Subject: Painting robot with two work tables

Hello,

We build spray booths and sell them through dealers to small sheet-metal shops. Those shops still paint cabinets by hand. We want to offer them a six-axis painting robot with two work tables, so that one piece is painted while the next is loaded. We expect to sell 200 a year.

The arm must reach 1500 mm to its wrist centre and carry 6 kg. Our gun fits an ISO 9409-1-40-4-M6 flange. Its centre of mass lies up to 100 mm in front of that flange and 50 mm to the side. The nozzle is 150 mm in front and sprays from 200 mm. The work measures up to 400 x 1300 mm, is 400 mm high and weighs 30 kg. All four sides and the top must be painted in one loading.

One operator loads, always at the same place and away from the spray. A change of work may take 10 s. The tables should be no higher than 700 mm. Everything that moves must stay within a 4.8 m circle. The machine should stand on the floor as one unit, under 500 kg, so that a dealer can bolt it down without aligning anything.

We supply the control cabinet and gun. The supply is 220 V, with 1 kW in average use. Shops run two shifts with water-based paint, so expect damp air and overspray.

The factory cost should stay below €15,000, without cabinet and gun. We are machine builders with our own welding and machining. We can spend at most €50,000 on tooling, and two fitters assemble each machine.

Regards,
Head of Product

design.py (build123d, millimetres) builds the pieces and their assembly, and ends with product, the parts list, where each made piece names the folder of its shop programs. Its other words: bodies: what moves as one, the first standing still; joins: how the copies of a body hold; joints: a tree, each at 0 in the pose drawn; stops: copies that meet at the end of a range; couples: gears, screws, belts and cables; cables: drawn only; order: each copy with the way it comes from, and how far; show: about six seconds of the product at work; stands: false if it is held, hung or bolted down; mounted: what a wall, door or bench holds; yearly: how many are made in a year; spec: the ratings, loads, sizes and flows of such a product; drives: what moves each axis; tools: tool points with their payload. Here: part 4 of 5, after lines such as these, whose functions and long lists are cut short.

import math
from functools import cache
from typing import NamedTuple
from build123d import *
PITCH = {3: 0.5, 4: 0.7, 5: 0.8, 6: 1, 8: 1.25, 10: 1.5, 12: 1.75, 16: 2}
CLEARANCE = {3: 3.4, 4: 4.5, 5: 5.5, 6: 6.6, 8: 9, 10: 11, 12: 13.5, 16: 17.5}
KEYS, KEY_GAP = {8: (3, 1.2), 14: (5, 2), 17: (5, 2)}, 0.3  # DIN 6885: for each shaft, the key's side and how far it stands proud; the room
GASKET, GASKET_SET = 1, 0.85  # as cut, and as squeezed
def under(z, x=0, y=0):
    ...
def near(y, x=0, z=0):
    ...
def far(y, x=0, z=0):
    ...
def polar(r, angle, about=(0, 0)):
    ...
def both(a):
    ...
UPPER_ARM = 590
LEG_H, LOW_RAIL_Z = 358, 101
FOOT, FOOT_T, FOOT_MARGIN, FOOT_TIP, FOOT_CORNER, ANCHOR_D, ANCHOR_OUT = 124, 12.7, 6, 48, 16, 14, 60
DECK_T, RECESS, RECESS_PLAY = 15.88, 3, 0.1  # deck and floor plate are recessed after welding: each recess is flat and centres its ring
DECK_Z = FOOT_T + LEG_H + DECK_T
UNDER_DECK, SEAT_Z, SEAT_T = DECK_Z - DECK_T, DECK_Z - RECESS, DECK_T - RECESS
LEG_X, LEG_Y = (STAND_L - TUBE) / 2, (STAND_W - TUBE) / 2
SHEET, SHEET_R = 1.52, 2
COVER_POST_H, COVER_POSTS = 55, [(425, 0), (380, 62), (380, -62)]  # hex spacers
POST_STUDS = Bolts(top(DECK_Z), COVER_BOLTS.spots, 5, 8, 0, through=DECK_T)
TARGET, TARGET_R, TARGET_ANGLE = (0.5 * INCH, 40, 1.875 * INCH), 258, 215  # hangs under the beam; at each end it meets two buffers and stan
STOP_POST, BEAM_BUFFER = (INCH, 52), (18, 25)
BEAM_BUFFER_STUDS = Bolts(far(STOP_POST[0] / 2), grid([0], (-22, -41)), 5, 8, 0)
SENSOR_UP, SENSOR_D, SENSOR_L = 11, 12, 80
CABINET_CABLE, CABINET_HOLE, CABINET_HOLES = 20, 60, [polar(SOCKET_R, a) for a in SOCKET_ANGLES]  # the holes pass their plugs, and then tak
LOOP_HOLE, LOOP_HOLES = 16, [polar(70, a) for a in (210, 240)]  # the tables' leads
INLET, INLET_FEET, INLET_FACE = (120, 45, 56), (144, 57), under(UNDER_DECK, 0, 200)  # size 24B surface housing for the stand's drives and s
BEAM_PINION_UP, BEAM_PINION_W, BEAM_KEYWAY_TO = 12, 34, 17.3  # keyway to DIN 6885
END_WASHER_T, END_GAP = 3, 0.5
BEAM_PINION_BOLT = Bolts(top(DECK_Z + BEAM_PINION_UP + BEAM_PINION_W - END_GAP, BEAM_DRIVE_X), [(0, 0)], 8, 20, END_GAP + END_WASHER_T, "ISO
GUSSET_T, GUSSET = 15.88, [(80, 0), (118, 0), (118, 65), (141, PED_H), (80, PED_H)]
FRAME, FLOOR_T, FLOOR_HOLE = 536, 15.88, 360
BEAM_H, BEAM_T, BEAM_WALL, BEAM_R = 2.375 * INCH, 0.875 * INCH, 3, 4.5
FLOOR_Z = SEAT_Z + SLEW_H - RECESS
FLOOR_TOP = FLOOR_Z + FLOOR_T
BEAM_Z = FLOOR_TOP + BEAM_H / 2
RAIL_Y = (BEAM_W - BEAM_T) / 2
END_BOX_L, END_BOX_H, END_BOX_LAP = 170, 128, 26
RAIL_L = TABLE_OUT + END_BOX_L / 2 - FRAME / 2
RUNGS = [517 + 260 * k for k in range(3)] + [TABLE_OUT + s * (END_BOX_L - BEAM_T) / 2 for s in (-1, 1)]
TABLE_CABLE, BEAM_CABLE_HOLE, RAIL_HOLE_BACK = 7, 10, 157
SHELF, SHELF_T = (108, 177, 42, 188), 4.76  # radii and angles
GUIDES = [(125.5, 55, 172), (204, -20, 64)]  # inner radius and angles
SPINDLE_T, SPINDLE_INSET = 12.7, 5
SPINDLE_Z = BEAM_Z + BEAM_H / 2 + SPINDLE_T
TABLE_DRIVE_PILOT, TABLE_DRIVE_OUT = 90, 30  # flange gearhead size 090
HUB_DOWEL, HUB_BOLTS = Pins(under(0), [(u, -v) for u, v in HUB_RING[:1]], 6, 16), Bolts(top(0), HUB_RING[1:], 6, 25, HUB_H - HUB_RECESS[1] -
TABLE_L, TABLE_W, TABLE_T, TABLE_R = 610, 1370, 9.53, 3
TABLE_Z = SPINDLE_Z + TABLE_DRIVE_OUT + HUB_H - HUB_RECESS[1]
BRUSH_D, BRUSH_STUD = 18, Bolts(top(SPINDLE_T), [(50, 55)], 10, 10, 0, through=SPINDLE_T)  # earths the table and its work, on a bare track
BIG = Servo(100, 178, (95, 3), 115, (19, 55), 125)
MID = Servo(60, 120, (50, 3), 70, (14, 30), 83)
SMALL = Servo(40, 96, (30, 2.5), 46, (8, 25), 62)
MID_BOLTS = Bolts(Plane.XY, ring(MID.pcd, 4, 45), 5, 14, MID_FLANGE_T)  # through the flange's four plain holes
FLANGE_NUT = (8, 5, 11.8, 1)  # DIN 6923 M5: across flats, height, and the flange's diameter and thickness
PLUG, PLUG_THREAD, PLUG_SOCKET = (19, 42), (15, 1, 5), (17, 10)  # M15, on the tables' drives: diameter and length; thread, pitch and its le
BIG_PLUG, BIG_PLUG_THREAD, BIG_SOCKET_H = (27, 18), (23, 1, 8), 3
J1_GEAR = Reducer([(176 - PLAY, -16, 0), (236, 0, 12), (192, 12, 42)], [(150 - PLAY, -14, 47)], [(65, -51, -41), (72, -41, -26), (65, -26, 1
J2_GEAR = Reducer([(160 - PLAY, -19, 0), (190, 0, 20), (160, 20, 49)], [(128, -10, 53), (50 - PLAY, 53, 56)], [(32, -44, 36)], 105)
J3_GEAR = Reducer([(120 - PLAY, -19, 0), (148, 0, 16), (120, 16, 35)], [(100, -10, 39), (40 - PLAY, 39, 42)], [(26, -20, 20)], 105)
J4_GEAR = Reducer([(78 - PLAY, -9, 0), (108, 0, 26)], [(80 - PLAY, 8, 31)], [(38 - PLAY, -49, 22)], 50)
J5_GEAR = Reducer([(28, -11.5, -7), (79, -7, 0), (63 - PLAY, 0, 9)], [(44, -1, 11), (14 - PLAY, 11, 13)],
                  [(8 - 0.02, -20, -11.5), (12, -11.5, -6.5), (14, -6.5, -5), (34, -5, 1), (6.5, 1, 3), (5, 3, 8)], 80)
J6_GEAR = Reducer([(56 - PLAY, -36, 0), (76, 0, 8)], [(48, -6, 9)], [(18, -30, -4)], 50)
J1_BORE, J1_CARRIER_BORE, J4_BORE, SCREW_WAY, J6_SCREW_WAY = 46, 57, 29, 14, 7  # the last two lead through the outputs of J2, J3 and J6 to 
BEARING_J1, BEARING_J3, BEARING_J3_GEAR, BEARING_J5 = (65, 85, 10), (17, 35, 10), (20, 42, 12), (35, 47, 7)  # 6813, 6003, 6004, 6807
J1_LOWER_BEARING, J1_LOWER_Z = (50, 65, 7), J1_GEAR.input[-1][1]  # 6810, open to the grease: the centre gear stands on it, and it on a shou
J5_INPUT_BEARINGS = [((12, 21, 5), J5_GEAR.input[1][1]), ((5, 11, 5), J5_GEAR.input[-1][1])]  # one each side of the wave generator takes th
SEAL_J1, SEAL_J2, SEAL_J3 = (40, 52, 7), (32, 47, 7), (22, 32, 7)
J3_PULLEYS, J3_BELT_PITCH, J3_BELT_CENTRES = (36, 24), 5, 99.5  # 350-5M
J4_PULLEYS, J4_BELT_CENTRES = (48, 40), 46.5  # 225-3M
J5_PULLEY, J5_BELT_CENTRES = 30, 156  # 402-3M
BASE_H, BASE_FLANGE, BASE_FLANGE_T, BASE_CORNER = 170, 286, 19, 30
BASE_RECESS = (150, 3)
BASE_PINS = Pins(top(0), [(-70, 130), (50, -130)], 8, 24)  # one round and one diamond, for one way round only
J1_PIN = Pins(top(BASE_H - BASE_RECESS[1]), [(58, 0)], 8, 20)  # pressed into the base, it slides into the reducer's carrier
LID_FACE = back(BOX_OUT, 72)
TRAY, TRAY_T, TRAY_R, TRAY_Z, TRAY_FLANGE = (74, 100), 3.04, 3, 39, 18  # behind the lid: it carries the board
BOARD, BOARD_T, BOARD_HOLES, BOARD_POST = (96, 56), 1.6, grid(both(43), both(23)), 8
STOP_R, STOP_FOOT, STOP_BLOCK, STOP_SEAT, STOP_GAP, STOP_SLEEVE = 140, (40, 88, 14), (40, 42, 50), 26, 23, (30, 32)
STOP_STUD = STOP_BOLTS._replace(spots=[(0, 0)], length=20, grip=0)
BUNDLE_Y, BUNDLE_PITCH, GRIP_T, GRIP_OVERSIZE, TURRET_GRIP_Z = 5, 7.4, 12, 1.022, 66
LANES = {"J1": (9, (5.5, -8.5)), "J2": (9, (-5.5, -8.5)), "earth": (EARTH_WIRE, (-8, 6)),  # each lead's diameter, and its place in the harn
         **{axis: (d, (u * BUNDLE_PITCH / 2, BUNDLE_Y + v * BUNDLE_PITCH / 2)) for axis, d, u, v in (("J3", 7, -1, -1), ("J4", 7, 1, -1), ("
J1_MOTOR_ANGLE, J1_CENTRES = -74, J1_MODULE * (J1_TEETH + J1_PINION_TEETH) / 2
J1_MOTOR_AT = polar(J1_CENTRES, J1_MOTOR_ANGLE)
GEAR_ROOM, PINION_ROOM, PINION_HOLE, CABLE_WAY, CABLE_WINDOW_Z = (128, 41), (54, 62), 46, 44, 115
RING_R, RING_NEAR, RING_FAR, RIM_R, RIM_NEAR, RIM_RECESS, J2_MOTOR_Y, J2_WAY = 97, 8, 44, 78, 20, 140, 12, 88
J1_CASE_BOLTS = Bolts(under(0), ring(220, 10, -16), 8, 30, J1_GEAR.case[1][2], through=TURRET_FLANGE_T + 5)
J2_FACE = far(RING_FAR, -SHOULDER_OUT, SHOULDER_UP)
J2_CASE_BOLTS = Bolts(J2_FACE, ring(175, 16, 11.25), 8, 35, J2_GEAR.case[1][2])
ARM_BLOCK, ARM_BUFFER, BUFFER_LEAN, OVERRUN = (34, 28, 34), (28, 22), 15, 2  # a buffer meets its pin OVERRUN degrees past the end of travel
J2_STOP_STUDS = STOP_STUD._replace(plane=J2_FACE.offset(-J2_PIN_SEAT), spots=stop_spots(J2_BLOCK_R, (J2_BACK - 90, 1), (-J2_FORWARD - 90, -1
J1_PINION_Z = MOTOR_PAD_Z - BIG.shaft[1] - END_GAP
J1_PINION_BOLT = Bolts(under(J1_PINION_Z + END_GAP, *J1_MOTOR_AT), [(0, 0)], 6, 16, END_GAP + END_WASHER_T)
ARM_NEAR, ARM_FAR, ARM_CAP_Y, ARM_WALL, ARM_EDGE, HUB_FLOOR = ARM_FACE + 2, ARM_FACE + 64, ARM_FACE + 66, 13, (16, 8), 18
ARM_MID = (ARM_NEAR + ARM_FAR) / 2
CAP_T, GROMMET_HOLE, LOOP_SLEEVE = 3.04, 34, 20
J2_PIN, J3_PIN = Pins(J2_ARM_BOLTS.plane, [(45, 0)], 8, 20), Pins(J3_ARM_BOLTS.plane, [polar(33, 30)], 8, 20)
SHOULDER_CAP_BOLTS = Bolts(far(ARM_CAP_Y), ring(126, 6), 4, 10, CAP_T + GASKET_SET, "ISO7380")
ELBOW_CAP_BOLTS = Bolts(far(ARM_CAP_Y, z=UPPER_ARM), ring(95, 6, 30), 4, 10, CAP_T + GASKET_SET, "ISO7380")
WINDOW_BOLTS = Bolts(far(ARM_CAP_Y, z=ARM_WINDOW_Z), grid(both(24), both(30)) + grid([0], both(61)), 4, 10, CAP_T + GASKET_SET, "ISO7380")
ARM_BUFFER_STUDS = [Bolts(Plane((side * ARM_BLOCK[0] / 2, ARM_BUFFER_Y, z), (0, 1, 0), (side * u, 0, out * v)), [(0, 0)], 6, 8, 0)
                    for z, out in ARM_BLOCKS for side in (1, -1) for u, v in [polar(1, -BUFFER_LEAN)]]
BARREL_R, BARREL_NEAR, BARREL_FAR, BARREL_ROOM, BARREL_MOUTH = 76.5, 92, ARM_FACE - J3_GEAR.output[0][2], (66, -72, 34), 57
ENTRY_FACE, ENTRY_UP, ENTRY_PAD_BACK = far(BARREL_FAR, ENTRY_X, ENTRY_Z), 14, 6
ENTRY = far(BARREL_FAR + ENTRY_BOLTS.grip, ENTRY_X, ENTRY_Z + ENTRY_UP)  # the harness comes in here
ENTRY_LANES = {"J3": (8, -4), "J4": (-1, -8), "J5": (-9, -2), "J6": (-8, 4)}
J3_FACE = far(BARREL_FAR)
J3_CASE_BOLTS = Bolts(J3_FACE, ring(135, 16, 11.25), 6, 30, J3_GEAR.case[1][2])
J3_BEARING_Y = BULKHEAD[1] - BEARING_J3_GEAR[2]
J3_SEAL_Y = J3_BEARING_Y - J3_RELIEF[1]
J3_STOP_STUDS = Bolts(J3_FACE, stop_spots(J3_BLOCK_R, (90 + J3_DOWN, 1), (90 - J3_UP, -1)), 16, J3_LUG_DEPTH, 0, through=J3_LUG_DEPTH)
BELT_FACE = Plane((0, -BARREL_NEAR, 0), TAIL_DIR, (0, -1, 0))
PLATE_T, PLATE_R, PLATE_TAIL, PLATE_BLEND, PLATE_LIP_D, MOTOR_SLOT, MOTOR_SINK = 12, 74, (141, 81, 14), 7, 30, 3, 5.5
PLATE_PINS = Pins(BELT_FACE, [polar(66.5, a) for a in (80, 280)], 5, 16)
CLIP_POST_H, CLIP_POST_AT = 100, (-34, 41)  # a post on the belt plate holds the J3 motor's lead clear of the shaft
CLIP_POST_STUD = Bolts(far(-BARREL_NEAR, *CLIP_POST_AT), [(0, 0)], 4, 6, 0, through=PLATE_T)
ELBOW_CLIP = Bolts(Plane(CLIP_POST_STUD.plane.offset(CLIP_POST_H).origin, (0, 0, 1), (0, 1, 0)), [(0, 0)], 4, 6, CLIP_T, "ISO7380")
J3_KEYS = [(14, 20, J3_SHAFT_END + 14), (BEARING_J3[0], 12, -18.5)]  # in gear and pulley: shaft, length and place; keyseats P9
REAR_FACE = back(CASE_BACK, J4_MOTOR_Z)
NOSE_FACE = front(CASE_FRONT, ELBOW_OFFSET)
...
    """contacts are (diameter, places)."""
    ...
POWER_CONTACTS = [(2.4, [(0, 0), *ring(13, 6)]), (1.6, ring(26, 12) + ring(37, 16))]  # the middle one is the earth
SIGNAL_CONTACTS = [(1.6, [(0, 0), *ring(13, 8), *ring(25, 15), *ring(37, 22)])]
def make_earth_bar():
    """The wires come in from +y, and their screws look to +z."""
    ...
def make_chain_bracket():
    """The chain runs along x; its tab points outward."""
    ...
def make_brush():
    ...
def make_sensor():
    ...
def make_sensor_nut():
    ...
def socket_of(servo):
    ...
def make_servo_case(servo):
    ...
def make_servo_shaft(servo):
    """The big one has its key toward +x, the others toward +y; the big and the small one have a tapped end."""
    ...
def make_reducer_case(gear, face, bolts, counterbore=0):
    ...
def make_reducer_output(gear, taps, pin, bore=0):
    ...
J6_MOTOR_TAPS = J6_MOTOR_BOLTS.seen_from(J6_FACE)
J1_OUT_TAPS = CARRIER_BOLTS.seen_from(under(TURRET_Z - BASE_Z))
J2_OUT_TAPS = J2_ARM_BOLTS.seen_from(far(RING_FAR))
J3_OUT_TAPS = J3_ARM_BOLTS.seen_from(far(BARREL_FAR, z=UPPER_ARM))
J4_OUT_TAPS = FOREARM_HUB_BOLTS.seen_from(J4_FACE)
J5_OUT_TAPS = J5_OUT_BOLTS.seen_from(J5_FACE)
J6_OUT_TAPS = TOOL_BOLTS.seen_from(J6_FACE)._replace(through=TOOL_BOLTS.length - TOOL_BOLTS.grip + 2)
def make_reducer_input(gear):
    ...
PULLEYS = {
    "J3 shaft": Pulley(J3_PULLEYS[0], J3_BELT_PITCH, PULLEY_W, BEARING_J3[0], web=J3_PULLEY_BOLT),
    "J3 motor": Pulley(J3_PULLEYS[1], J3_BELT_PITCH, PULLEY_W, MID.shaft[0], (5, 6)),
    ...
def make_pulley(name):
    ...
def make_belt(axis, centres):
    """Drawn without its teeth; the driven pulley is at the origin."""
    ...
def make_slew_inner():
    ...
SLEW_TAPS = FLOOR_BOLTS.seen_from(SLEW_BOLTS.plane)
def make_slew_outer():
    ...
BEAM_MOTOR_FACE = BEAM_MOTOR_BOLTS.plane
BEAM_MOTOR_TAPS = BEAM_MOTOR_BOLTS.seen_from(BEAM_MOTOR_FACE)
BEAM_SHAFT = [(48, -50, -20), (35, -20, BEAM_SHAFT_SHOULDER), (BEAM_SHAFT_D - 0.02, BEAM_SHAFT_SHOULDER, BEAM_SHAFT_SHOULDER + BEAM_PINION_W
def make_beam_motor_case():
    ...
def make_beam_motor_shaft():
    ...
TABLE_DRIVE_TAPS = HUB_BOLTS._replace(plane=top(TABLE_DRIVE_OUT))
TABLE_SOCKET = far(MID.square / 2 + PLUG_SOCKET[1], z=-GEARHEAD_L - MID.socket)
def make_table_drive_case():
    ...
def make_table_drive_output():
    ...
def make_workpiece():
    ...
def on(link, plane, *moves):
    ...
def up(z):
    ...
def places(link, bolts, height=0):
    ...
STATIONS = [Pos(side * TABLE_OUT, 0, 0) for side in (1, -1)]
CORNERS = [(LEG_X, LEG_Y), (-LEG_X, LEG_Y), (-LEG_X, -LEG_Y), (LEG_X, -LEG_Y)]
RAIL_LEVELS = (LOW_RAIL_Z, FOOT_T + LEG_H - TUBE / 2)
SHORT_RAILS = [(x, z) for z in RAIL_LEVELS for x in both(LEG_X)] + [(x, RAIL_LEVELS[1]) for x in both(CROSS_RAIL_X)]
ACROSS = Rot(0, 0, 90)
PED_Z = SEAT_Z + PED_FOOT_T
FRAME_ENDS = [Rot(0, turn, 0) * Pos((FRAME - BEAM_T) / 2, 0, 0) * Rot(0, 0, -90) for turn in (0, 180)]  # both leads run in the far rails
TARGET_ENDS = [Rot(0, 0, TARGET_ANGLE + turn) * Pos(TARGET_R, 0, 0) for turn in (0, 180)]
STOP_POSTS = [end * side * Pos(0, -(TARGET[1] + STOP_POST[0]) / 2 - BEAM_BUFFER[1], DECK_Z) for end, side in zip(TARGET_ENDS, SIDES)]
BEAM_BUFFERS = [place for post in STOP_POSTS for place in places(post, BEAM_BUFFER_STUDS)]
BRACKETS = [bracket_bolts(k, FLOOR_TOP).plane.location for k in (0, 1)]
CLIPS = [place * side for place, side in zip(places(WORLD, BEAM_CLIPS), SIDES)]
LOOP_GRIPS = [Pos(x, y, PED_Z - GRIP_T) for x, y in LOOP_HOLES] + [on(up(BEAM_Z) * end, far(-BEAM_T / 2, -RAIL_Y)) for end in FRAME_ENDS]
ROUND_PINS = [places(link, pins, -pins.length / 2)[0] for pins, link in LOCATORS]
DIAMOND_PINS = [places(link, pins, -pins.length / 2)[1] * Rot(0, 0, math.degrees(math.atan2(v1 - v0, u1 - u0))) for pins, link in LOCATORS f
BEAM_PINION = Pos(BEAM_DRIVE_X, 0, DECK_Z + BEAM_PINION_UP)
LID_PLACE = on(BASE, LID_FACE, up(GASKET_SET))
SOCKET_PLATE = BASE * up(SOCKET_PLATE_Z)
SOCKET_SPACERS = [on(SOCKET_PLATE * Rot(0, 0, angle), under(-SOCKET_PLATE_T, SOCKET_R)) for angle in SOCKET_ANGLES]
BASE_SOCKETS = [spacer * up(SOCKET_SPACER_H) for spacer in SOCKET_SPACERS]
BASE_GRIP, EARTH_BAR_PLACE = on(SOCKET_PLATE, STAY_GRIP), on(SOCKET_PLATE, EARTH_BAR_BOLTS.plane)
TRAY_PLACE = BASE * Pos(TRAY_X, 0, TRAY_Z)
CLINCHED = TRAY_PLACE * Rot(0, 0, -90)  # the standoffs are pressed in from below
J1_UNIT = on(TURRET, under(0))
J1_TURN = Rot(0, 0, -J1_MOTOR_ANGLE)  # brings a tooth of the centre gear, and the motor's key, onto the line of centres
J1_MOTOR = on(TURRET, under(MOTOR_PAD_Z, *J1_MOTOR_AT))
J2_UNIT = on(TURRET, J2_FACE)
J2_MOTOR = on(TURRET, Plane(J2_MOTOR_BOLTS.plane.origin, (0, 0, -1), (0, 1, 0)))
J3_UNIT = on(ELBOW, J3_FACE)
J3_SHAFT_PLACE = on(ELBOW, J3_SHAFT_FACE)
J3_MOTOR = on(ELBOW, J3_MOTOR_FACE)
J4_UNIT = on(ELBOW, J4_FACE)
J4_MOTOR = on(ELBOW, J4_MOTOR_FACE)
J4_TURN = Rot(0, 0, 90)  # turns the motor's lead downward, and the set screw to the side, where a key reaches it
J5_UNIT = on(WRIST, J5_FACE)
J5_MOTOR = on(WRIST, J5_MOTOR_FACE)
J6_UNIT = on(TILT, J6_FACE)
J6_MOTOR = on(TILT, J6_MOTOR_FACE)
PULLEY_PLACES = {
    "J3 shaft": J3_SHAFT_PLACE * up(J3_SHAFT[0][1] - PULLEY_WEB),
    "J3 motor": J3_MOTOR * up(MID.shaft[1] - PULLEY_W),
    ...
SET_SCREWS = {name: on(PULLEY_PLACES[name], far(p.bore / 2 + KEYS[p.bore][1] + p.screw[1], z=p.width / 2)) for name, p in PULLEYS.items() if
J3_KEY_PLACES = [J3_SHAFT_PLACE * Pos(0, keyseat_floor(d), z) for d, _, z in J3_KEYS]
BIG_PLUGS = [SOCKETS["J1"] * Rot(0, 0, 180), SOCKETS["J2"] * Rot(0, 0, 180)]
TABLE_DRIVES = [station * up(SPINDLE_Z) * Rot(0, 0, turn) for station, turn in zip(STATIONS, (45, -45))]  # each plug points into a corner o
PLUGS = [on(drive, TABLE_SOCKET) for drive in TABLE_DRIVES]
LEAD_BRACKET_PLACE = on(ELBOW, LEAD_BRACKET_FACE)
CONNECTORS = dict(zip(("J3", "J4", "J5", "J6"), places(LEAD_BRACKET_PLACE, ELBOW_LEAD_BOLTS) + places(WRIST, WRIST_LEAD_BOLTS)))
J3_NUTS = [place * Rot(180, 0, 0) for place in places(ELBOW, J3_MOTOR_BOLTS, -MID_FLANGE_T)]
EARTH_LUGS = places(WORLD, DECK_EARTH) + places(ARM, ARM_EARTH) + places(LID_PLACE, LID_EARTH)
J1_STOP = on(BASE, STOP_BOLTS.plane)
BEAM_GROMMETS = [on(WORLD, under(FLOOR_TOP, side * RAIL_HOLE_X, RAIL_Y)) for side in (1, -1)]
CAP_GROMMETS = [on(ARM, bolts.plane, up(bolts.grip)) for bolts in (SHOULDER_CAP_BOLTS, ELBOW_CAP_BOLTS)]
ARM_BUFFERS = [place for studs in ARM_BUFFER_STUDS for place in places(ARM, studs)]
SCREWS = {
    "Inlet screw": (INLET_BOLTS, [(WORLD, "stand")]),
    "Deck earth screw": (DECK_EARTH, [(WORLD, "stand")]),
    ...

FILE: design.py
# Each set of dowels: its pattern, and for each time that it is used, where that stands, the body that it moves with, and the copy that it is pressed into.
DOWELS = {
    "Table dowel": (HUB_DOWEL, [(station * up(SPINDLE_Z + TABLE_DRIVE_OUT), f"table {k}", f"Table hub-{k}") for k, station in enumerate(STATIONS, 1)]),
    "J1 dowel": (J1_PIN, [(BASE, "stand", "Base-1")]),
    "J2 dowel": (J2_PIN, [(ARM, "upper arm", "J2 reducer output-1")]),
    "J3 dowel": (J3_PIN, [(ARM, "upper arm", "J3 reducer output-1")]),
    "Dowel": (PLATE_PINS, [(ELBOW, "elbow", "Elbow housing-1")]),
    "J4 housing dowel": (NOSE_PINS, [(ELBOW, "elbow", "Elbow housing-1")]),
    "J4 dowel": (J4_PIN, [(ELBOW, "forearm", "Forearm hub-1")]),
    "Forearm dowel": (TUBE_PIN, [(ELBOW, "forearm", "Forearm hub-1")]),
    "Wrist dowel": (NECK_PIN, [(WRIST, "forearm", "Wrist housing-1")]),
    "J5 dowel": (J5_PIN, [(TILT, "tilt", "Tilt body-1")]),
    "J6 dowel": (J6_PIN, [(TILT, "flange", "Tool flange-1")])}


def screws(name):
    bolts, uses = SCREWS[name]
    return [place * make_screw(bolts.kind, bolts.m, bolts.length) for link, _ in uses for place in places(link, bolts, bolts.grip)]


def dowels(name):
    pins, uses = DOWELS[name]
    return each([place for link, *_ in uses for place in places(link, pins, -pins.length / 2)], make_dowel(pins.d, pins.length))


def each(spots, piece):
    return [place * piece for place in spots]


# ================================================================ the way of the arm's harness
PX, NX, PY, NY, PZ, NZ = (1, 0, 0), (-1, 0, 0), (0, 1, 0), (0, -1, 0), (0, 0, 1), (0, 0, -1)
BASE_LOOP_R, BASE_LOOP_Z, ARM_LANE, LOOP_Y, LOOP_R = 35, 58, ARM_MID + 4, ARM_CAP_Y + 8, 60


def xyz(vector):
    return [round(v, 4) for v in vector]


def spot(place, point=(0, 0, 0)):
    return xyz((place * Pos(*point)).position)


def way(place, direction=(0, 0, 1)):
    return xyz(((place * Pos(*direction)).position - place.position).normalized())


def run(body, link, *points):
    return [[body, spot(link, point), way(link, direction)] for point, direction in points]


def abreast(route, offset):
    """The same route, beside it: the offset at its start is carried round the bends."""
    offset, heading, out = Vector(offset), Vector(route[0][2]), []
    for body, point, direction in route:
        turn = heading.cross(Vector(direction))
        if turn.length > 1e-3:
            offset = offset.rotate(Axis((0, 0, 0), turn), heading.get_angle(Vector(direction)))
        heading = Vector(direction)
        out.append([body, xyz(Vector(point) + offset), direction])
    return out


def u_turn(start, end):
    """The crown of a loop behind the upper arm, between two places (x, z); one of them lies on the joint's axis, so the loop only twists."""
    a, b = (Vector(x, LOOP_Y + LOOP_R, z) for x, z in (start, end))
    along = (b - a).normalized()
    return [(tuple(point), tuple(along)) for point in (a + along * LOOP_R, b - along * LOOP_R)]


# Through the base's grip, round a loop that lets the socket plate come off, and up the J1 axis: J1 twists all 500 mm of it.
RISER = (run("stand", BASE_GRIP, ((0, 0, -TRAY_T - 1.5), PZ), ((0, 0, 2), PZ))
         + run("stand", BASE, *[((u - BASE_LOOP_R, y, BASE_LOOP_Z + v), heading) for angle, y, heading in ((90, 28, NX), (180, 18, NZ), (270, 8, PX), (0, 0, PZ))
                                for u, v in [polar(BASE_LOOP_R, angle)]])
         + run("turret", TURRET, ((0, 0, TURRET_GRIP_Z), PZ), ((0, 0, TURRET_GRIP_Z + GRIP_T), PZ)))
SHOULDER_LOOP = (run("turret", TURRET, ((0, BUNDLE_Y, CABLE_WINDOW_Z - 32), PZ), ((0, BUNDLE_Y + 32, CABLE_WINDOW_Z), PY), ((0, LOOP_Y, CABLE_WINDOW_Z), PY),
                     *u_turn((0, CABLE_WINDOW_Z), J2_AT)) + run("upper arm", ARM, ((0, LOOP_Y, 0), NY)))
IN_ARM = run("upper arm", ARM, ((0, ARM_LANE + 30, 0), NY), ((0, ARM_LANE, 30), PZ), ((0, ARM_LANE, UPPER_ARM - 30), PZ), ((0, ARM_LANE + 30, UPPER_ARM), PY))
ELBOW_LOOP = (run("upper arm", ARM, ((0, LOOP_Y, UPPER_ARM), PY))
              + run("elbow", ELBOW, *u_turn((0, 0), (ENTRY.origin.X, ENTRY.origin.Z)), ((ENTRY.origin.X, LOOP_Y, ENTRY.origin.Z), NY)))


def riser(lane):
    _, (x, y) = LANES[lane]
    return abreast(RISER, (0, y, x))


def along_trunk(lane):
    _, (x, y) = LANES[lane]
    return abreast(SHOULDER_LOOP + IN_ARM + ELBOW_LOOP, (x, y - BUNDLE_Y, 0))


def lanes_in(grommet, k, lanes):
    """Where those leads pass a grommet, from the k-th point of their way."""
    return [(LANES[lane][0], spot(grommet.inverse(), along_trunk(lane)[k][1])[:2]) for lane in lanes]


SHOULDER_LANES = lanes_in(CAP_GROMMETS[0], len(SHOULDER_LOOP), [*ENTRY_LANES, "earth"])
ELBOW_LANES = lanes_in(CAP_GROMMETS[1], len(SHOULDER_LOOP + IN_ARM), ENTRY_LANES)


if __name__ == "__main__":
    assembly = Compound(children=[
        *each([Pos(x, y, 0) * Rot(0, 0, 90 * k) for k, (x, y) in enumerate(CORNERS)], make_foot()),  # Foot
        *each([Pos(x, y, FOOT_T + LEG_H / 2) * Rot(0, 90, 0) for x, y in CORNERS], make_leg()),  # Leg
        *each([Pos(0, y, z) for z in RAIL_LEVELS for y in both(LEG_Y)], make_long_rail()),  # Long rail
        *each([Pos(x, 0, z) * ACROSS for x, z in SHORT_RAILS], make_short_rail()),  # Short rail
        on(WORLD, DECK_PLANE) * make_deck(),  # Deck-1
        *each(STOP_POSTS, make_stop_post()),  # Stop post
        *each(BEAM_BUFFERS, make_buffer(BEAM_BUFFER, BEAM_BUFFER_STUDS)),  # Beam buffer
        on(WORLD, INLET_FACE) * make_inlet(),  # Inlet-1
        *each(EARTH_LUGS, make_earth_lug()),  # Earth lug
        *each([Pos(x, y, DECK_Z + SENSOR_UP) for x, y in SENSOR_SPOTS], make_sensor()),  # Index switch
        *each([on(WORLD, under(UNDER_DECK, x, y)) for x, y in SENSOR_SPOTS], make_sensor_nut()),  # Switch nut
        on(WORLD, BEAM_MOTOR_FACE) * make_beam_motor_case(),  # Beam gearmotor-1
        on(WORLD, BEAM_MOTOR_FACE) * make_beam_motor_shaft(),  # Beam gearmotor shaft-1
        BEAM_PINION * make_beam_pinion(),  # Beam pinion-1
        BEAM_PINION * up(BEAM_PINION_W) * make_washer(40, CLEARANCE[BEAM_PINION_BOLT.m]),  # Beam pinion washer-1
        up(SEAT_Z) * make_slew_inner(),  # Slewing inner ring-1
        up(SEAT_Z) * make_slew_outer(),  # Slewing gear ring-1
        *each(places(WORLD, POST_STUDS), make_spacer(10, COVER_POST_H, POST_STUDS)),  # Cover post
        *each([on(side, under(DECK_Z + COVER_POST_H + SHEET)) for side in SIDES], make_deck_cover()),  # Deck cover
        up(SEAT_Z) * make_pedestal_foot(),  # Pedestal foot-1
        up(PED_Z) * make_pedestal_tube(),  # Pedestal tube-1
        *each([on(up(PED_Z) * Rot(0, 0, 90 * k), near(GUSSET_T / 2)) for k in range(4)], make_gusset()),  # Gusset
        BASE * make_pedestal_plate(),  # Pedestal plate-1
        up(FLOOR_TOP - SHELF_T) * make_shelf(),  # Shelf-1
        up(FLOOR_TOP) * Rot(0, 0, GUIDES[0][1]) * make_inner_guide(),  # Inner guide-1
        up(FLOOR_TOP) * Rot(0, 0, GUIDES[1][1]) * make_outer_guide(),  # Outer guide-1
        *each(BRACKETS, make_chain_bracket()),  # Chain bracket
        *each(CLIPS, make_clip(TABLE_CABLE)),  # Beam clip
        *each(LOOP_GRIPS, make_harness_grip(LOOP_HOLE, [(TABLE_CABLE, (0, 0))])),  # Loop grip
        *each([Pos(x, y, PED_Z - GRIP_T) for x, y in CABINET_HOLES], make_harness_grip(CABINET_HOLE, [(CABINET_CABLE, (0, 0))])),  # Supply grip
        up(FLOOR_Z) * make_floor_plate(),  # Floor plate-1
        TARGET_ENDS[0] * up(FLOOR_Z - TARGET[2]) * make_target(),  # Target-1
        *each([side * Pos(0, (FRAME - BEAM_T) / 2, BEAM_Z) for side in SIDES], make_frame_side()),  # Frame side
        *each([up(BEAM_Z) * end for end in FRAME_ENDS], make_frame_end()),  # Frame end
        *each([side * Pos((FRAME + RAIL_L) / 2, y, BEAM_Z) for side in SIDES for y in both(RAIL_Y)], make_beam_rail()),  # Beam rail
        *each(BEAM_GROMMETS, make_grommet(BEAM_WALL, BEAM_CABLE_HOLE, [(TABLE_CABLE, (0, 0))])),  # Beam grommet
        *each([side * Pos(x, 0, BEAM_Z) * ACROSS for side in SIDES for x in RUNGS], make_rung()),  # Rung
        *each([station * up(SPINDLE_Z - SPINDLE_T) for station in STATIONS], make_spindle_plate()),  # Spindle plate
        *each(TABLE_DRIVES, make_table_drive_case()),  # Table drive
        *each([station * up(SPINDLE_Z) for station in STATIONS], make_table_drive_output()),  # Table drive flange
        *each(PLUGS, make_plug(PLUG, PLUG_THREAD)),  # Plug
        *each([station * Pos(*BRUSH_STUD.spots[0], SPINDLE_Z) for station in STATIONS], make_brush()),  # Earthing brush
        *each([station * up(SPINDLE_Z + TABLE_DRIVE_OUT) for station in STATIONS], make_table_hub()),  # Table hub
        *each([station * up(TABLE_Z) for station in STATIONS], make_table()),  # Table
        *each([station * up(BEAM_Z - BEAM_H / 2 - END_BOX_H) for station in STATIONS], make_end_box()),  # End box
        STATIONS[1] * up(TABLE_Z + TABLE_T) * make_workpiece(),  # Workpiece-1
        *each(ROUND_PINS, make_dowel(BASE_PINS.d, BASE_PINS.length)),  # Base dowel
        *each(DIAMOND_PINS, make_diamond_pin(BASE_PINS.d, BASE_PINS.length)),  # Diamond pin
        BASE * make_base(),  # Base-1
        on(BASE, LID_FACE) * make_lid_gasket(),  # Lid gasket-1
        LID_PLACE * make_base_lid(),  # Base lid-1
        SOCKET_PLATE * make_socket_plate(),  # Socket plate-1
        *each(SOCKET_SPACERS, make_socket_spacer()),  # Socket spacer
        BASE_SOCKETS[0] * make_socket(POWER_CONTACTS),  # Power socket-1
        BASE_SOCKETS[1] * make_socket(SIGNAL_CONTACTS),  # Signal socket-1
        SOCKET_PLATE * make_harness_stay(),  # Harness stay-1

        BASE_GRIP * make_grommet(TRAY_T, GROMMET_HOLE, list(LANES.values())),  # Base grip-1
        EARTH_BAR_PLACE * make_earth_bar(),  # Earth bar-1
        TRAY_PLACE * make_tray(),  # Tray-1
        *each([CLINCHED * Pos(u, v) for u, v in BOARD_HOLES], make_standoff()),  # Board standoff
        CLINCHED * up(BOARD_POST) * make_backup_board(),  # Backup board-1
        J1_STOP * make_stop_block(),  # Stop block-1
        J1_STOP * up(STOP_BLOCK[2]) * make_stop_sleeve(),  # J1 buffer-1
        BASE * up(BASE_H - BASE_RECESS[1]) * make_cable_tube(),  # Cable tube-1
        J1_UNIT * make_reducer_case(J1_GEAR, under(0), J1_CASE_BOLTS),  # J1 reducer case-1
        J1_UNIT * make_reducer_output(J1_GEAR, J1_OUT_TAPS, J1_PIN, J1_CARRIER_BORE),  # J1 reducer carrier-1
        J1_UNIT * J1_TURN * make_reducer_input(J1_GEAR),  # J1 centre gear-1
        J1_UNIT * up(J1_LOWER_Z) * make_bearing_ring(J1_LOWER_BEARING, True),  # J1 lower bearing outer-1
        J1_UNIT * up(J1_LOWER_Z) * make_bearing_ring(J1_LOWER_BEARING, False),  # J1 lower bearing inner-1
        TURRET * up(J1_BEARING_Z) * make_bearing_ring(BEARING_J1, True),  # J1 bearing outer-1
        TURRET * up(J1_BEARING_Z) * make_bearing_ring(BEARING_J1, False),  # J1 bearing inner-1
        TURRET * up(J1_SEAL_Z) * make_lip_seal(SEAL_J1),  # J1 lip seal-1
        TURRET * up(TURRET_GRIP_Z) * make_harness_grip(CABLE_WAY, LANES.values()),  # Turret grip-1
        TURRET * make_turret(),  # Turret-1
        on(TURRET, J2_SEAL_FACE) * Rot(180, 0, 0) * make_lip_seal(SEAL_J2),  # J2 lip seal-1
        *each([J1_MOTOR, J2_MOTOR], make_servo_case(BIG)),  # Big servo
        *each([J1_MOTOR * J1_TURN, J2_MOTOR], make_servo_shaft(BIG)),  # Big servo rotor
        *each(BIG_PLUGS, make_plug(BIG_PLUG, BIG_PLUG_THREAD, True)),  # Big plug
        TURRET * Pos(*J1_MOTOR_AT, J1_PINION_Z) * Rot(0, 0, J1_MOTOR_ANGLE) * make_j1_pinion(),  # J1 pinion-1
        on(TURRET, J1_PINION_BOLT.plane, up(END_GAP)) * make_washer(26, CLEARANCE[J1_PINION_BOLT.m]),  # J1 pinion washer-1
        J2_UNIT * make_reducer_case(J2_GEAR, J2_FACE, J2_CASE_BOLTS),  # J2 reducer case-1
        on(ARM, far(RING_FAR)) * make_reducer_output(J2_GEAR, J2_OUT_TAPS, J2_PIN, SCREW_WAY),  # J2 reducer output-1
        J2_MOTOR * up(RING_FAR + J2_MOTOR_Y) * make_reducer_input(J2_GEAR),  # J2 input gear-1
        *each([*places(TURRET, J2_STOP_STUDS), J1_STOP], make_long_stop_pin()),  # Long stop pin
        *each(places(ELBOW, J3_STOP_STUDS), make_stop_pin()),  # Stop pin
        ARM * make_upper_arm(),  # Upper arm-1
        *each(ARM_BUFFERS, make_buffer(ARM_BUFFER, ARM_BUFFER_STUDS[0])),  # Arm buffer
        on(ARM, SHOULDER_CAP_BOLTS.plane) * make_shoulder_gasket(),  # Shoulder gasket-1
        on(ARM, SHOULDER_CAP_BOLTS.plane, up(GASKET_SET)) * make_shoulder_cap(),  # Shoulder cap-1
        on(ARM, ELBOW_CAP_BOLTS.plane) * make_elbow_gasket(),  # Elbow gasket-1
        on(ARM, ELBOW_CAP_BOLTS.plane, up(GASKET_SET)) * make_elbow_cap(),  # Elbow cap-1
        on(ARM, WINDOW_BOLTS.plane) * make_window_gasket(),  # Window gasket-1
        on(ARM, WINDOW_BOLTS.plane, up(GASKET_SET)) * make_window_cover(),  # Window cover-1
        CAP_GROMMETS[0] * make_grommet(CAP_T, GROMMET_HOLE, SHOULDER_LANES),  # Shoulder grommet-1
        CAP_GROMMETS[1] * make_grommet(CAP_T, GROMMET_HOLE, ELBOW_LANES),  # Cap grommet-1
        J3_UNIT * make_reducer_case(J3_GEAR, J3_FACE, J3_CASE_BOLTS),  # J3 reducer case-1
        on(ARM, far(BARREL_FAR, z=UPPER_ARM)) * make_reducer_output(J3_GEAR, J3_OUT_TAPS, J3_PIN, SCREW_WAY),  # J3 reducer output-1
        J3_SHAFT_PLACE * up(BARREL_NEAR + BARREL_FAR) * make_reducer_input(J3_GEAR),  # J3 input gear-1
        ELBOW * make_elbow_housing(),  # Elbow housing-1
        on(ELBOW, ENTRY) * make_grommet(CAP_T, GROMMET_HOLE, [(LANES[name][0], at) for name, at in ENTRY_LANES.items()]),  # Elbow grommet-1
        on(ELBOW, ENTRY_FACE) * make_entry_gasket(),  # Entry gasket-1
        on(ELBOW, ENTRY_FACE, up(GASKET_SET)) * make_entry_plate(),  # Entry plate-1
        on(ELBOW, far(J3_SEAL_Y)) * Rot(180, 0, 0) * make_lip_seal(SEAL_J3),  # J3 lip seal-1
        on(ELBOW, far(J3_BEARING_Y)) * make_bearing_ring(BEARING_J3_GEAR, True),  # J3 gear bearing outer-1
        on(ELBOW, far(J3_BEARING_Y)) * make_bearing_ring(BEARING_J3_GEAR, False),  # J3 gear bearing inner-1
        on(ELBOW, BELT_FACE) * make_belt_plate(),  # Belt plate-1
        on(ELBOW, BELT_FACE) * make_bearing_ring(BEARING_J3, True),  # J3 bearing outer-1
        on(ELBOW, BELT_FACE) * make_bearing_ring(BEARING_J3, False),  # J3 bearing inner-1
        J3_SHAFT_PLACE * make_j3_shaft(),  # J3 shaft-1
        J3_KEY_PLACES[0] * make_key(*J3_KEYS[0][:2]),  # J3 key-1
        J3_KEY_PLACES[1] * make_key(*J3_KEYS[1][:2]),  # J3 pulley key-1
        *each([J3_MOTOR, J4_MOTOR * J4_TURN], make_servo_case(MID)),  # Mid servo
        *each([J3_MOTOR, J4_MOTOR * J4_TURN], make_servo_shaft(MID)),  # Mid servo rotor
        *each(J3_NUTS, make_flange_nut()),  # J3 motor nut
        on(ELBOW, CLIP_POST_STUD.plane) * make_spacer(7, CLIP_POST_H, CLIP_POST_STUD),  # Clip post-1
        on(ELBOW, ELBOW_CLIP.plane) * make_clip(LANES["J3"][0]),  # Elbow clip-1
        PULLEY_PLACES["J3 shaft"] * make_pulley("J3 shaft"),  # J3 shaft pulley-1
        PULLEY_PLACES["J3 motor"] * make_pulley("J3 motor"),  # J3 motor pulley-1
        PULLEY_PLACES["J3 shaft"] * make_belt("J3", J3_BELT_CENTRES),  # J3 belt-1
        on(ELBOW, BELT_FACE, up(PLATE_T)) * make_belt_gasket(),  # Belt gasket-1
        on(ELBOW, BELT_FACE, up(PLATE_T + GASKET_SET)) * make_belt_cover(),  # Belt cover-1
        on(ELBOW, REAR_FACE) * make_rear_gasket(),  # Rear gasket-1
        on(ELBOW, REAR_FACE, up(GASKET_SET)) * make_rear_cover(),  # Rear cover-1
        on(ELBOW, NOSE_FACE) * make_j4_housing(),  # J4 housing-1
        *each(places(ELBOW, J4_POST_STUDS), make_spacer(7, POST_H, J4_POST_STUDS)),  # J4 post
        on(ELBOW, J4_PLATE_BOLTS.plane) * make_j4_motor_plate(),  # J4 motor plate-1
        LEAD_BRACKET_PLACE * make_lead_bracket(),  # Lead bracket-1
        J4_UNIT * make_reducer_case(J4_GEAR, J4_FACE, J4_CASE_BOLTS, 6),  # J4 reducer case-1
        J4_UNIT * make_reducer_output(J4_GEAR, J4_OUT_TAPS, J4_PIN, J4_BORE),  # J4 reducer output-1
        J4_UNIT * J4_TURN * make_reducer_input(J4_GEAR),  # J4 wave generator-1
        PULLEY_PLACES["J4 shaft"] * make_pulley("J4 shaft"),  # J4 shaft pulley-1
        PULLEY_PLACES["J4 motor"] * make_pulley("J4 motor"),  # J4 motor pulley-1
        PULLEY_PLACES["J4 shaft"] * make_belt("J4", J4_BELT_CENTRES),  # J4 belt-1
        on(ELBOW, J4_OUT) * make_forearm_hub(),  # Forearm hub-1
        on(ELBOW, J4_OUT) * make_guard_tube(),  # Guard tube-1
        on(ELBOW, TUBE_FACE) * make_forearm_tube(),  # Forearm tube-1
        WRIST * make_wrist_housing(),  # Wrist housing-1
        *each([on(WRIST, bolts.plane) for bolts in WRIST_COVER_BOLTS], make_wrist_gasket()),  # Wrist gasket
        *each([on(WRIST, bolts.plane, up(GASKET_SET)) for bolts in WRIST_COVER_BOLTS], make_wrist_cover()),  # Wrist cover
        J5_MOTOR * make_j5_motor_plate(),  # J5 motor plate-1
        *each([J5_MOTOR, J6_MOTOR], make_servo_case(SMALL)),  # Small servo
        *each([J5_MOTOR, J6_MOTOR], make_servo_shaft(SMALL)),  # Small servo rotor
        *each(CONNECTORS.values(), make_lead_socket()),  # Lead socket
        *each(CONNECTORS.values(), make_lead_plug()),  # Lead plug
        J5_UNIT * make_reducer_case(J5_GEAR, J5_FACE, J5_CASE_BOLTS),  # J5 reducer case-1
        on(TILT, J5_FACE) * make_reducer_output(J5_GEAR, J5_OUT_TAPS, J5_PIN),  # J5 reducer output-1
        J5_UNIT * make_reducer_input(J5_GEAR),  # J5 wave generator-1
        J5_UNIT * up(J5_INPUT_BEARINGS[0][1]) * make_bearing_ring(J5_INPUT_BEARINGS[0][0], True),  # J5 input bearing outer-1
        J5_UNIT * up(J5_INPUT_BEARINGS[0][1]) * make_bearing_ring(J5_INPUT_BEARINGS[0][0], False),  # J5 input bearing inner-1
        J5_UNIT * up(J5_INPUT_BEARINGS[1][1]) * make_bearing_ring(J5_INPUT_BEARINGS[1][0], True),  # J5 pilot bearing outer-1
        J5_UNIT * up(J5_INPUT_BEARINGS[1][1]) * make_bearing_ring(J5_INPUT_BEARINGS[1][0], False),  # J5 pilot bearing inner-1
        PULLEY_PLACES["J5 shaft"] * make_pulley("J5 shaft"),  # J5 shaft pulley-1
        PULLEY_PLACES["J5 motor"] * make_pulley("J5 motor"),  # J5 motor pulley-1
        PULLEY_PLACES["J5 shaft"] * make_belt("J5", J5_BELT_CENTRES),  # J5 belt-1
        SET_SCREWS["J3 motor"] * make_screw("ISO4026", *PULLEYS["J3 motor"].screw),  # Long set screw-1
        *each([SET_SCREWS["J4 motor"], SET_SCREWS["J5 motor"]], make_screw("ISO4026", *PULLEYS["J4 motor"].screw)),  # Short set screw
        *each(places(WRIST, WRIST_CLIP), make_clip(LANES["J6"][0])),  # Wrist clip
        on(WRIST, TRUNNION_BOLTS.plane) * make_trunnion(),  # Trunnion-1
        on(WRIST, TRUNNION_BOLTS.plane) * up(TRUNNION[-1][2]) * make_trunnion_bush(),  # Trunnion bush-1
        on(TILT, far(TILT_HALF - BEARING_J5[2])) * make_bearing_ring(BEARING_J5, True),  # J5 bearing outer-1
        on(TILT, far(TILT_HALF - BEARING_J5[2])) * make_bearing_ring(BEARING_J5, False),  # J5 bearing inner-1
        TILT * make_tilt_body(),  # Tilt body-1
        J6_UNIT * make_reducer_case(J6_GEAR, J6_FACE, J6_CASE_BOLTS, 4),  # J6 reducer case-1
        J6_UNIT * make_reducer_output(J6_GEAR, J6_OUT_TAPS, J6_PIN, J6_SCREW_WAY),  # J6 reducer output-1
        J6_MOTOR * up(-J6_GEAR.case[0][1]) * make_reducer_input(J6_GEAR),  # J6 wave generator-1
        on(TILT, J6_OUT) * make_tool_flange(),  # Tool flange-1
        *dowels("Table dowel"),  # Table dowel
        *dowels("J1 dowel"),  # J1 dowel
        *dowels("J2 dowel"),  # J2 dowel
        *dowels("J3 dowel"),  # J3 dowel
        *dowels("Dowel"),  # Dowel
        *dowels("J4 housing dowel"),  # J4 housing dowel
        *dowels("J4 dowel"),  # J4 dowel
        *dowels("Forearm dowel"),  # Forearm dowel
        *dowels("Wrist dowel"),  # Wrist dowel
        *dowels("J5 dowel"),  # J5 dowel
        *dowels("J6 dowel"),  # J6 dowel
        *screws("Inlet screw"),  # Inlet screw
        *screws("Deck earth screw"),  # Deck earth screw
        *screws("Gearmotor screw"),  # Gearmotor screw
        *screws("Beam pinion screw"),  # Beam pinion screw
        *screws("Slewing ring screw"),  # Slewing ring screw
        *screws("Deck cover screw"),  # Deck cover screw
        *screws("Floor plate screw"),  # Floor plate screw
        *screws("Pedestal screw"),  # Pedestal screw
        *screws("Chain bracket screw"),  # Chain bracket screw
        *screws("Beam clip screw"),  # Beam clip screw
        *screws("Table drive screw"),  # Table drive screw
        *screws("End box screw"),  # End box screw
        *screws("Table hub screw"),  # Table hub screw
        *screws("Table screw"),  # Table screw
        *screws("Base screw"),  # Base screw
        *screws("J1 carrier screw"),  # J1 carrier screw
        *screws("Base lid screw"),  # Base lid screw
        *screws("Socket screw"),  # Socket screw
        *screws("Stay screw"),  # Stay screw
        *screws("Earth bar screw"),  # Earth bar screw
        *screws("Socket plate screw"),  # Socket plate screw
        *screws("Lid earth screw"),  # Lid earth screw
        *screws("Tray screw"),  # Tray screw
        *screws("Board screw"),  # Board screw
        *screws("Stop block screw"),  # Stop block screw
        *screws("Grease plug"),  # Grease plug
        *screws("J1 outlet plug"),  # J1 outlet plug
        *screws("J2 inlet plug"),  # J2 inlet plug
        *screws("J2 outlet plug"),  # J2 outlet plug
        *screws("J3 inlet plug"),  # J3 inlet plug
        *screws("J3 outlet plug"),  # J3 outlet plug
        *screws("J1 case screw"),  # J1 case screw
        *screws("J1 motor screw"),  # J1 motor screw
        *screws("J1 pinion screw"),  # J1 pinion screw
        *screws("J2 motor screw"),  # J2 motor screw
        *screws("J2 input screw"),  # J2 input screw
        *screws("J2 case screw"),  # J2 case screw
        *screws("J2 arm screw"),  # J2 arm screw
        *screws("J3 arm screw"),  # J3 arm screw
        *screws("Hub plug"),  # Hub plug
        *screws("Arm earth screw"),  # Arm earth screw
        *screws("Shoulder cap screw"),  # Shoulder cap screw
        *screws("Elbow cap screw"),  # Elbow cap screw
        *screws("Window screw"),  # Window screw
        *screws("J3 case screw"),  # J3 case screw
        *screws("J3 motor screw"),  # J3 motor screw
        *screws("J3 bearing screw"),  # J3 bearing screw
        *screws("Elbow clip screw"),  # Elbow clip screw
        *screws("J3 pulley screw"),  # J3 pulley screw
        *screws("J3 input screw"),  # J3 input screw
        *screws("Entry plate screw"),  # Entry plate screw
        *screws("Belt plate screw"),  # Belt plate screw
        *screws("Belt cover screw"),  # Belt cover screw
        *screws("Rear cover screw"),  # Rear cover screw
        *screws("J4 housing screw"),  # J4 housing screw
        *screws("J4 case screw"),  # J4 case screw
        *screws("J4 plate screw"),  # J4 plate screw
        *screws("J4 motor screw"),  # J4 motor screw
        *screws("Lead bracket screw"),  # Lead bracket screw
        *screws("Elbow socket screw"),  # Elbow socket screw
        *screws("J4 pulley screw"),  # J4 pulley screw
        *screws("Forearm hub screw"),  # Forearm hub screw
        *screws("Forearm screw"),  # Forearm screw
        *screws("Wrist screw"),  # Wrist screw
        *screws("J5 case screw"),  # J5 case screw
        *screws("J5 plate screw"),  # J5 plate screw
        *screws("J5 motor screw"),  # J5 motor screw
        *screws("J5 pulley screw"),  # J5 pulley screw
        *screws("Wrist clip screw"),  # Wrist clip screw
        *screws("Wrist socket screw"),  # Wrist socket screw
        *screws("Trunnion screw"),  # Trunnion screw
        *screws("Near cover screw"),  # Near cover screw
        *screws("Far cover screw"),  # Far cover screw
        *screws("J5 output screw"),  # J5 output screw
        *screws("J6 case screw"),  # J6 case screw
        *screws("J6 motor screw"),  # J6 motor screw
        *screws("J6 input screw"),  # J6 input screw
        *screws("Tool flange screw"),  # Tool flange screw
    ])


# ================================================================ the product


def named(piece, *numbers):
    return [f"{piece}-{k}" for k in numbers]


def all_of(piece, count):
    return named(piece, *range(1, count + 1))


def one(*pieces):
    return [f"{piece}-1" for piece in pieces]


def copies_of(name, use=None):
    """Those of a set of screws or dowels, or of one of its uses."""
    pattern, uses = (SCREWS | DOWELS)[name]
    count = len(pattern.spots)
    return all_of(name, count * len(uses)) if use is None else named(name, *range(use * count + 1, (use + 1) * count + 1))


def made(piece, material, finish, **more):
    return piece, {"folder": piece.lower().replace(" ", "_"), "material": material, "finish": finish, **more}


def bought(piece, name, finish, material, grams, threads=(), **more):
    return piece, {"bought": name, "finish": finish, "material": material, "grams": grams, **({"threads": list(threads)} if threads else {}), **more}


def thread(male, d, pitch, start, end):
    return {"male": male, "d": d, "pitch": pitch, "from": xyz(start), "to": xyz(end)}


def female(bolts, depth=0):
    return [thread(False, bolts.m, PITCH[bolts.m], a, b) for a, b in zip(bolts.points(), bolts.points(-(depth or bolts.tap_depth)))]


def stud(bolts):
    return thread(True, bolts.m, PITCH[bolts.m], (0, 0, 0), (0, 0, -bolts.length))


def socket(plane, size):
    return thread(False, size[0], size[1], plane.origin, plane.offset(-size[2] - 1).origin)


def end_thread(m, end, depth):
    return thread(False, m, PITCH[m], (0, 0, end), (0, 0, end - depth))


GREEN, BLUE, GREY, LIGHT, DARK, WHITE = "#2c8a14 paint", "#35648c paint", "#9a9a9e paint", "#c4c4c4 paint", "#5b5f63 paint", "#f2f2f2 paint"
STEEL, SHEET_STEEL, IRON, CAST_AL, BAR_AL, SHEET_AL = "mild steel S235", "steel DC01", "cast iron", "aluminium A356", "aluminium 6061-T6", "aluminium 5052-H32"
GEAR_STEEL, SHAFT_STEEL, PIN_STEEL, HARD_STEEL, NBR = "case-hardening steel 16MnCr5", "steel C45", "alloy steel 42CrMo4", "bearing steel 100Cr6", "rubber NBR"
BIG_SERVO = "AC servo motor 220 V 1500 W 4.77 Nm 3000 rpm, flange 100, with shaft seal, 24 V brake and 17-bit absolute encoder"
MID_SERVO = "AC servo motor 220 V 400 W 1.27 Nm 3000 rpm (6000 max), flange 60, with 24 V brake, 17-bit absolute encoder and flying lead"
SMALL_SERVO = "AC servo motor 220 V 100 W 0.32 Nm 3000 rpm (6000 max), flange 40, with 24 V brake, 17-bit absolute encoder and flying lead"
J1_REDUCER, J2_REDUCER, J3_REDUCER = ("hollow cycloidal reducer 50C 32.54:1 490 Nm, sealed, with centre gear m1.5 z75 on a ball bearing 6810",
                                      "cycloidal reducer 40E 105:1 412 Nm, sealed, with hardened input gear, ground for a seal",
                                       "cycloidal reducer 20E 105:1 167 Nm, with output seal and input gear")
J4_REDUCER, J5_REDUCER, J6_REDUCER = (f"{kind} {torque} Nm, with crossed roller bearing, sealed" for kind, torque in (
    ("hollow strain wave reducer size 25, 50:1", 39), ("strain wave reducer size 17 with input shaft in two ball bearings, 80:1", 22), ("strain wave reducer size 14, 50:1", 5.4)))
SLEWING_RING = "four-point slewing bearing 284 x 492 x 67, outer gear m4 z121, sealed"
BEAM_MOTOR = "planetary gear motor 220 V 370 W 1400 rpm 60:1 for a vector drive, with brake, thermal protector and battery-less multi-turn absolute encoder"
TABLE_DRIVE = "servo gear motor 220 V 400 W, planetary 100:1 with flange output 090 to ISO 9409-1-50-7-M6, brake and battery-less multi-turn absolute encoder"

PIECES = dict([
    made("Foot", STEEL, WHITE), made("Leg", STEEL, DARK), made("Long rail", STEEL, DARK), made("Short rail", STEEL, DARK),
    made("Deck", STEEL, LIGHT, threads=[thread(False, SENSOR_D, 1, (x, y, 0), (x, y, DECK_T)) for x, y in SENSOR_SPOTS]),
    made("Stop post", STEEL, LIGHT), made("Deck cover", SHEET_STEEL, "#b4b4b8 paint"), made("Beam pinion", GEAR_STEEL, "steel"),
    made("Pedestal foot", STEEL, GREY), made("Pedestal tube", STEEL, GREY), made("Gusset", STEEL, GREY), made("Pedestal plate", STEEL, GREY),
    made("Shelf", STEEL, GREY), made("Inner guide", SHEET_STEEL, GREY), made("Outer guide", SHEET_STEEL, WHITE),
    made("Floor plate", STEEL, WHITE), made("Target", STEEL, LIGHT), made("Frame side", STEEL, LIGHT), made("Frame end", STEEL, LIGHT),
    made("Beam rail", STEEL, LIGHT), made("Rung", STEEL, LIGHT), made("Spindle plate", STEEL, LIGHT), made("End box", SHEET_STEEL, GREY),
    made("Table hub", BAR_AL, "aluminium"), made("Table", BAR_AL, WHITE),
    made("Base", IRON, GREY), made("Base lid", STEEL, GREY), made("Tray", STEEL, "zinc steel"), made("Lid gasket", NBR, "black rubber"), made("Backup board", "FR4", "green"),
    made("Socket plate", STEEL, "zinc steel"), made("Socket spacer", BAR_AL, "aluminium"), made("Harness stay", STEEL, "zinc steel"),
    made("Stop block", STEEL, DARK), made("Cable tube", SHAFT_STEEL, "blackened steel"), made("Turret", "ductile iron", BLUE),
    made("J1 pinion", GEAR_STEEL, "steel"),
    *[made(pin, steel, "blackened steel", threads=[stud(studs)])
      for pin, steel, studs in (("Stop pin", PIN_STEEL, J3_STOP_STUDS), ("Long stop pin", "structural steel S355", STOP_STUD))],
    made("Upper arm", IRON, GREEN), made("Shoulder cap", SHEET_AL, GREEN), made("Elbow cap", SHEET_AL, GREEN), made("Window cover", SHEET_AL, GREEN),
    *[made(f"{cover} gasket", NBR, "black rubber") for cover in ("Shoulder", "Elbow", "Window", "Entry")], made("Entry plate", SHEET_AL, GREY),
    made("Elbow housing", CAST_AL, GREY), made("Belt plate", BAR_AL, GREY), made("Belt gasket", NBR, "black rubber"), made("Belt cover", CAST_AL, GREY),
    made("J3 shaft", SHAFT_STEEL, "blackened steel"),
    made("Rear cover", BAR_AL, GREY), made("Rear gasket", NBR, "black rubber"), made("J4 housing", BAR_AL, GREY), made("J4 motor plate", STEEL, "zinc steel"),
    made("Lead bracket", SHEET_STEEL, "zinc steel"),
    made("Forearm hub", BAR_AL, GREEN), made("Guard tube", "acetal (POM)", "white plastic"), made("Forearm tube", BAR_AL, GREEN),
    made("Wrist housing", CAST_AL, GREEN), made("Wrist cover", BAR_AL, GREEN), made("Wrist gasket", NBR, "black rubber"), made("J5 motor plate", STEEL, "zinc steel"),
    made("Trunnion", SHAFT_STEEL, "blackened steel"), made("Tilt body", CAST_AL, GREEN), made("Tool flange", SHAFT_STEEL, BLUE),
    bought("Big servo", BIG_SERVO, BLUE, "aluminium", 4900, [socket(socket_of(BIG), BIG_PLUG_THREAD)]),
    bought("Big servo rotor", BIG_SERVO, "steel", "steel", 1300, [end_thread(J1_PINION_BOLT.m, BIG.shaft[1], 16)]),
    bought("Mid servo", MID_SERVO, "black paint", "aluminium", 1350),
    bought("Mid servo rotor", MID_SERVO, "steel", "steel", 350),
    bought("Small servo", SMALL_SERVO, "black paint", "aluminium", 580),
    bought("Small servo rotor", SMALL_SERVO, "steel", "steel", 120, [end_thread(J6_INPUT_BOLT.m, SMALL.shaft[1], J6_INPUT_BOLT.tap_depth)]),
    bought("J1 reducer case", J1_REDUCER, BLUE, "steel", 7200), bought("J1 reducer carrier", J1_REDUCER, "steel", "steel", 7400, female(J1_OUT_TAPS)),
    bought("J1 centre gear", J1_REDUCER, "steel", "steel", 1200),
    *[bought(f"J1 lower bearing {part}", J1_REDUCER, "steel", HARD_STEEL, grams) for part, grams in (("outer", 32), ("inner", 20))],
    bought("J2 reducer case", J2_REDUCER, BLUE, "steel", 4300), bought("J2 reducer output", J2_REDUCER, "steel", "steel", 5000, female(J2_OUT_TAPS)),
    bought("J2 input gear", J2_REDUCER, "steel", "steel", 400),
    bought("J3 reducer case", J3_REDUCER, GREY, "steel", 2200), bought("J3 reducer output", J3_REDUCER, "steel", "steel", 2500, female(J3_OUT_TAPS)),
    bought("J3 input gear", J3_REDUCER, "steel", "steel", 130),
    bought("J4 reducer case", J4_REDUCER, GREY, "steel", 1000), bought("J4 reducer output", J4_REDUCER, "steel", "steel", 750, female(J4_OUT_TAPS)),
    bought("J4 wave generator", J4_REDUCER, "steel", "steel", 280, female(J4_PULLEY_BOLTS)),
    bought("J5 reducer case", J5_REDUCER, "steel", "steel", 330), bought("J5 reducer output", J5_REDUCER, "steel", "steel", 140, female(J5_OUT_TAPS)),
    bought("J5 wave generator", J5_REDUCER, "steel", "steel", 55, female(J5_PULLEY_BOLT)),
    *[bought(f"J5 {name} bearing {part}", J5_REDUCER, "steel", HARD_STEEL, grams) for name, rings in (("input", (4, 2)), ("pilot", (1.3, 0.6))) for part, grams in zip(("outer", "inner"), rings)],
    bought("J6 reducer case", J6_REDUCER, BLUE, "steel", 400, female(J6_MOTOR_TAPS)), bought("J6 reducer output", J6_REDUCER, "steel", "steel", 160, female(J6_OUT_TAPS)),
    bought("J6 wave generator", J6_REDUCER, "steel", "steel", 40),
    bought("Slewing inner ring", SLEWING_RING, "steel", "steel", 18000), bought("Slewing gear ring", SLEWING_RING, "steel", "steel", 30000, female(SLEW_TAPS)),
    bought("Beam gearmotor", BEAM_MOTOR, "#0c4f4a paint", "aluminium", 10500, female(BEAM_MOTOR_TAPS)),
    bought("Beam gearmotor shaft", BEAM_MOTOR, "steel", "steel", 1000, [end_thread(BEAM_PINION_BOLT.m, BEAM_SHAFT[-1][2], 22)]),
    bought("Table drive", TABLE_DRIVE, "black paint", "steel", 4600, [socket(TABLE_SOCKET, PLUG_THREAD)]),
    bought("Table drive flange", TABLE_DRIVE, "steel", "steel", 600, female(TABLE_DRIVE_TAPS)),
    *[bought(f"{axis} bearing {part}", f"ball bearing {code}-2RS", "steel", HARD_STEEL, grams) for axis, code, rings in (("J1", 6813, (75, 50)), ("J5", 6807, (18, 11)))
      for part, grams in zip(("outer", "inner"), rings)],
    *[(f"{name} bearing {part}", {"bought": f"BEARING {code}"}) for name, code in (("J3", 6003), ("J3 gear", 6004)) for part in ("outer", "inner")],
    *[bought(f"{axis} lip seal", "shaft seal DIN 3760 {} x {} x {} FKM".format(*size), "brown rubber", "rubber FKM", grams)
      for axis, size, grams in (("J1", SEAL_J1, 10), ("J2", SEAL_J2, 11), ("J3", SEAL_J3, 6))],
    *[bought(f"{name} pulley", f"HTD pulley {p.teeth}-{p.pitch}M with one flange, bore {p.bore}" + " with keyway" * (p.bore in KEYS), "aluminium", "aluminium",
             round(0.008 * (p.radius ** 2 - p.bore ** 2 / 4) * p.width) + 5 * bool(p.web),
             [thread(False, m, PITCH[m], (0, p.radius, p.width / 2), (0, p.bore / 2, p.width / 2)) for m in p.screw[:1]]) for name, p in PULLEYS.items()],
    *[bought(f"{axis} belt", f"HTD timing belt {size}", "black rubber", "rubber CR", grams) for axis, size, grams in (("J3", "350-5M-12", 16), ("J4", "225-3M-12", 7), ("J5", "402-3M-8", 8))],
    bought("Big plug", "keyed hybrid servo plug M23, angled, 630 V 30 A", "black plastic", "PA6-GF30 V0", 60, [thread(True, *BIG_PLUG_THREAD[:2], (0, 0, 0), (0, 0, -BIG_PLUG_THREAD[2]))]),
    bought("Plug", "keyed hybrid servo plug M15, straight, 630 V 14 A", "black plastic", "PA6-GF30 V0", 24, [thread(True, *PLUG_THREAD[:2], (0, 0, 0), (0, 0, -PLUG_THREAD[2]))]),
    *[bought(f"Lead {half}", "keyed latching in-line connector, 12 contacts at 3 mm pitch, 600 V 8.5 A, with screw tab", "black plastic", "PA6 V0", 2.5) for half in ("socket", "plug")],
    bought("J3 motor nut", "serrated flange nut DIN 6923 M5", "zinc steel", "steel", 1.8, [end_thread(MID_BOLTS.m, FLANGE_NUT[1], FLANGE_NUT[1])]),
    bought("Inlet", "power inlet for the 220 V supply from the cabinet: keyed heavy-duty connector size 24B in a surface housing with cable glands, IP65, 400 V, 46 contacts of 16 A and earth",
           GREY, "aluminium", 620),
    bought("Power socket", "power inlet for the 220 V supply from the cabinet: keyed circular connector size 32, sealed, 500 V, 7 contacts of 41 A, one of them a leading earth, and 28 of 22 A",
           "nickel", "aluminium", 140),
    bought("Signal socket", "keyed circular connector size 32, sealed, 46 contacts of 13 A", "nickel", "aluminium", 140),
    bought("Earth bar", "earth bar 9 x 9 x 92, 63 A, with 10 screw terminals and wire guards for 0.25 to 6 mm2", "brass", "brass", 55),
    bought("Index switch", "inductive proximity switch M12 x 80, 24 V PNP, 4 mm", "nickel", "brass", 45, [thread(True, SENSOR_D, 1, (0, 0, 0), (0, 0, -SENSOR_L))]),
    ("Switch nut", {"bought": "ISO4035 M12x1"}),
    bought("Cover post", f"hex spacer M5 x {COVER_POST_H}, male-female", "zinc steel", "steel", 35, [stud(POST_STUDS), end_thread(POST_STUDS.m, COVER_POST_H, 12)]),
    bought("J4 post", "hex spacer M4 x 30, male-female", "zinc steel", "steel", 9, [stud(J4_POST_STUDS), end_thread(J4_POST_STUDS.m, POST_H, 12)]),
    bought("Clip post", f"hex spacer M4 x {CLIP_POST_H}, male-female", "zinc steel", "steel", 26, [stud(CLIP_POST_STUD), end_thread(CLIP_POST_STUD.m, CLIP_POST_H, 12)]),
    bought("J1 buffer", "polyurethane buffer sleeve 30 x 21.5 x 32, 90 Shore A", "black rubber", "TPU", 13),
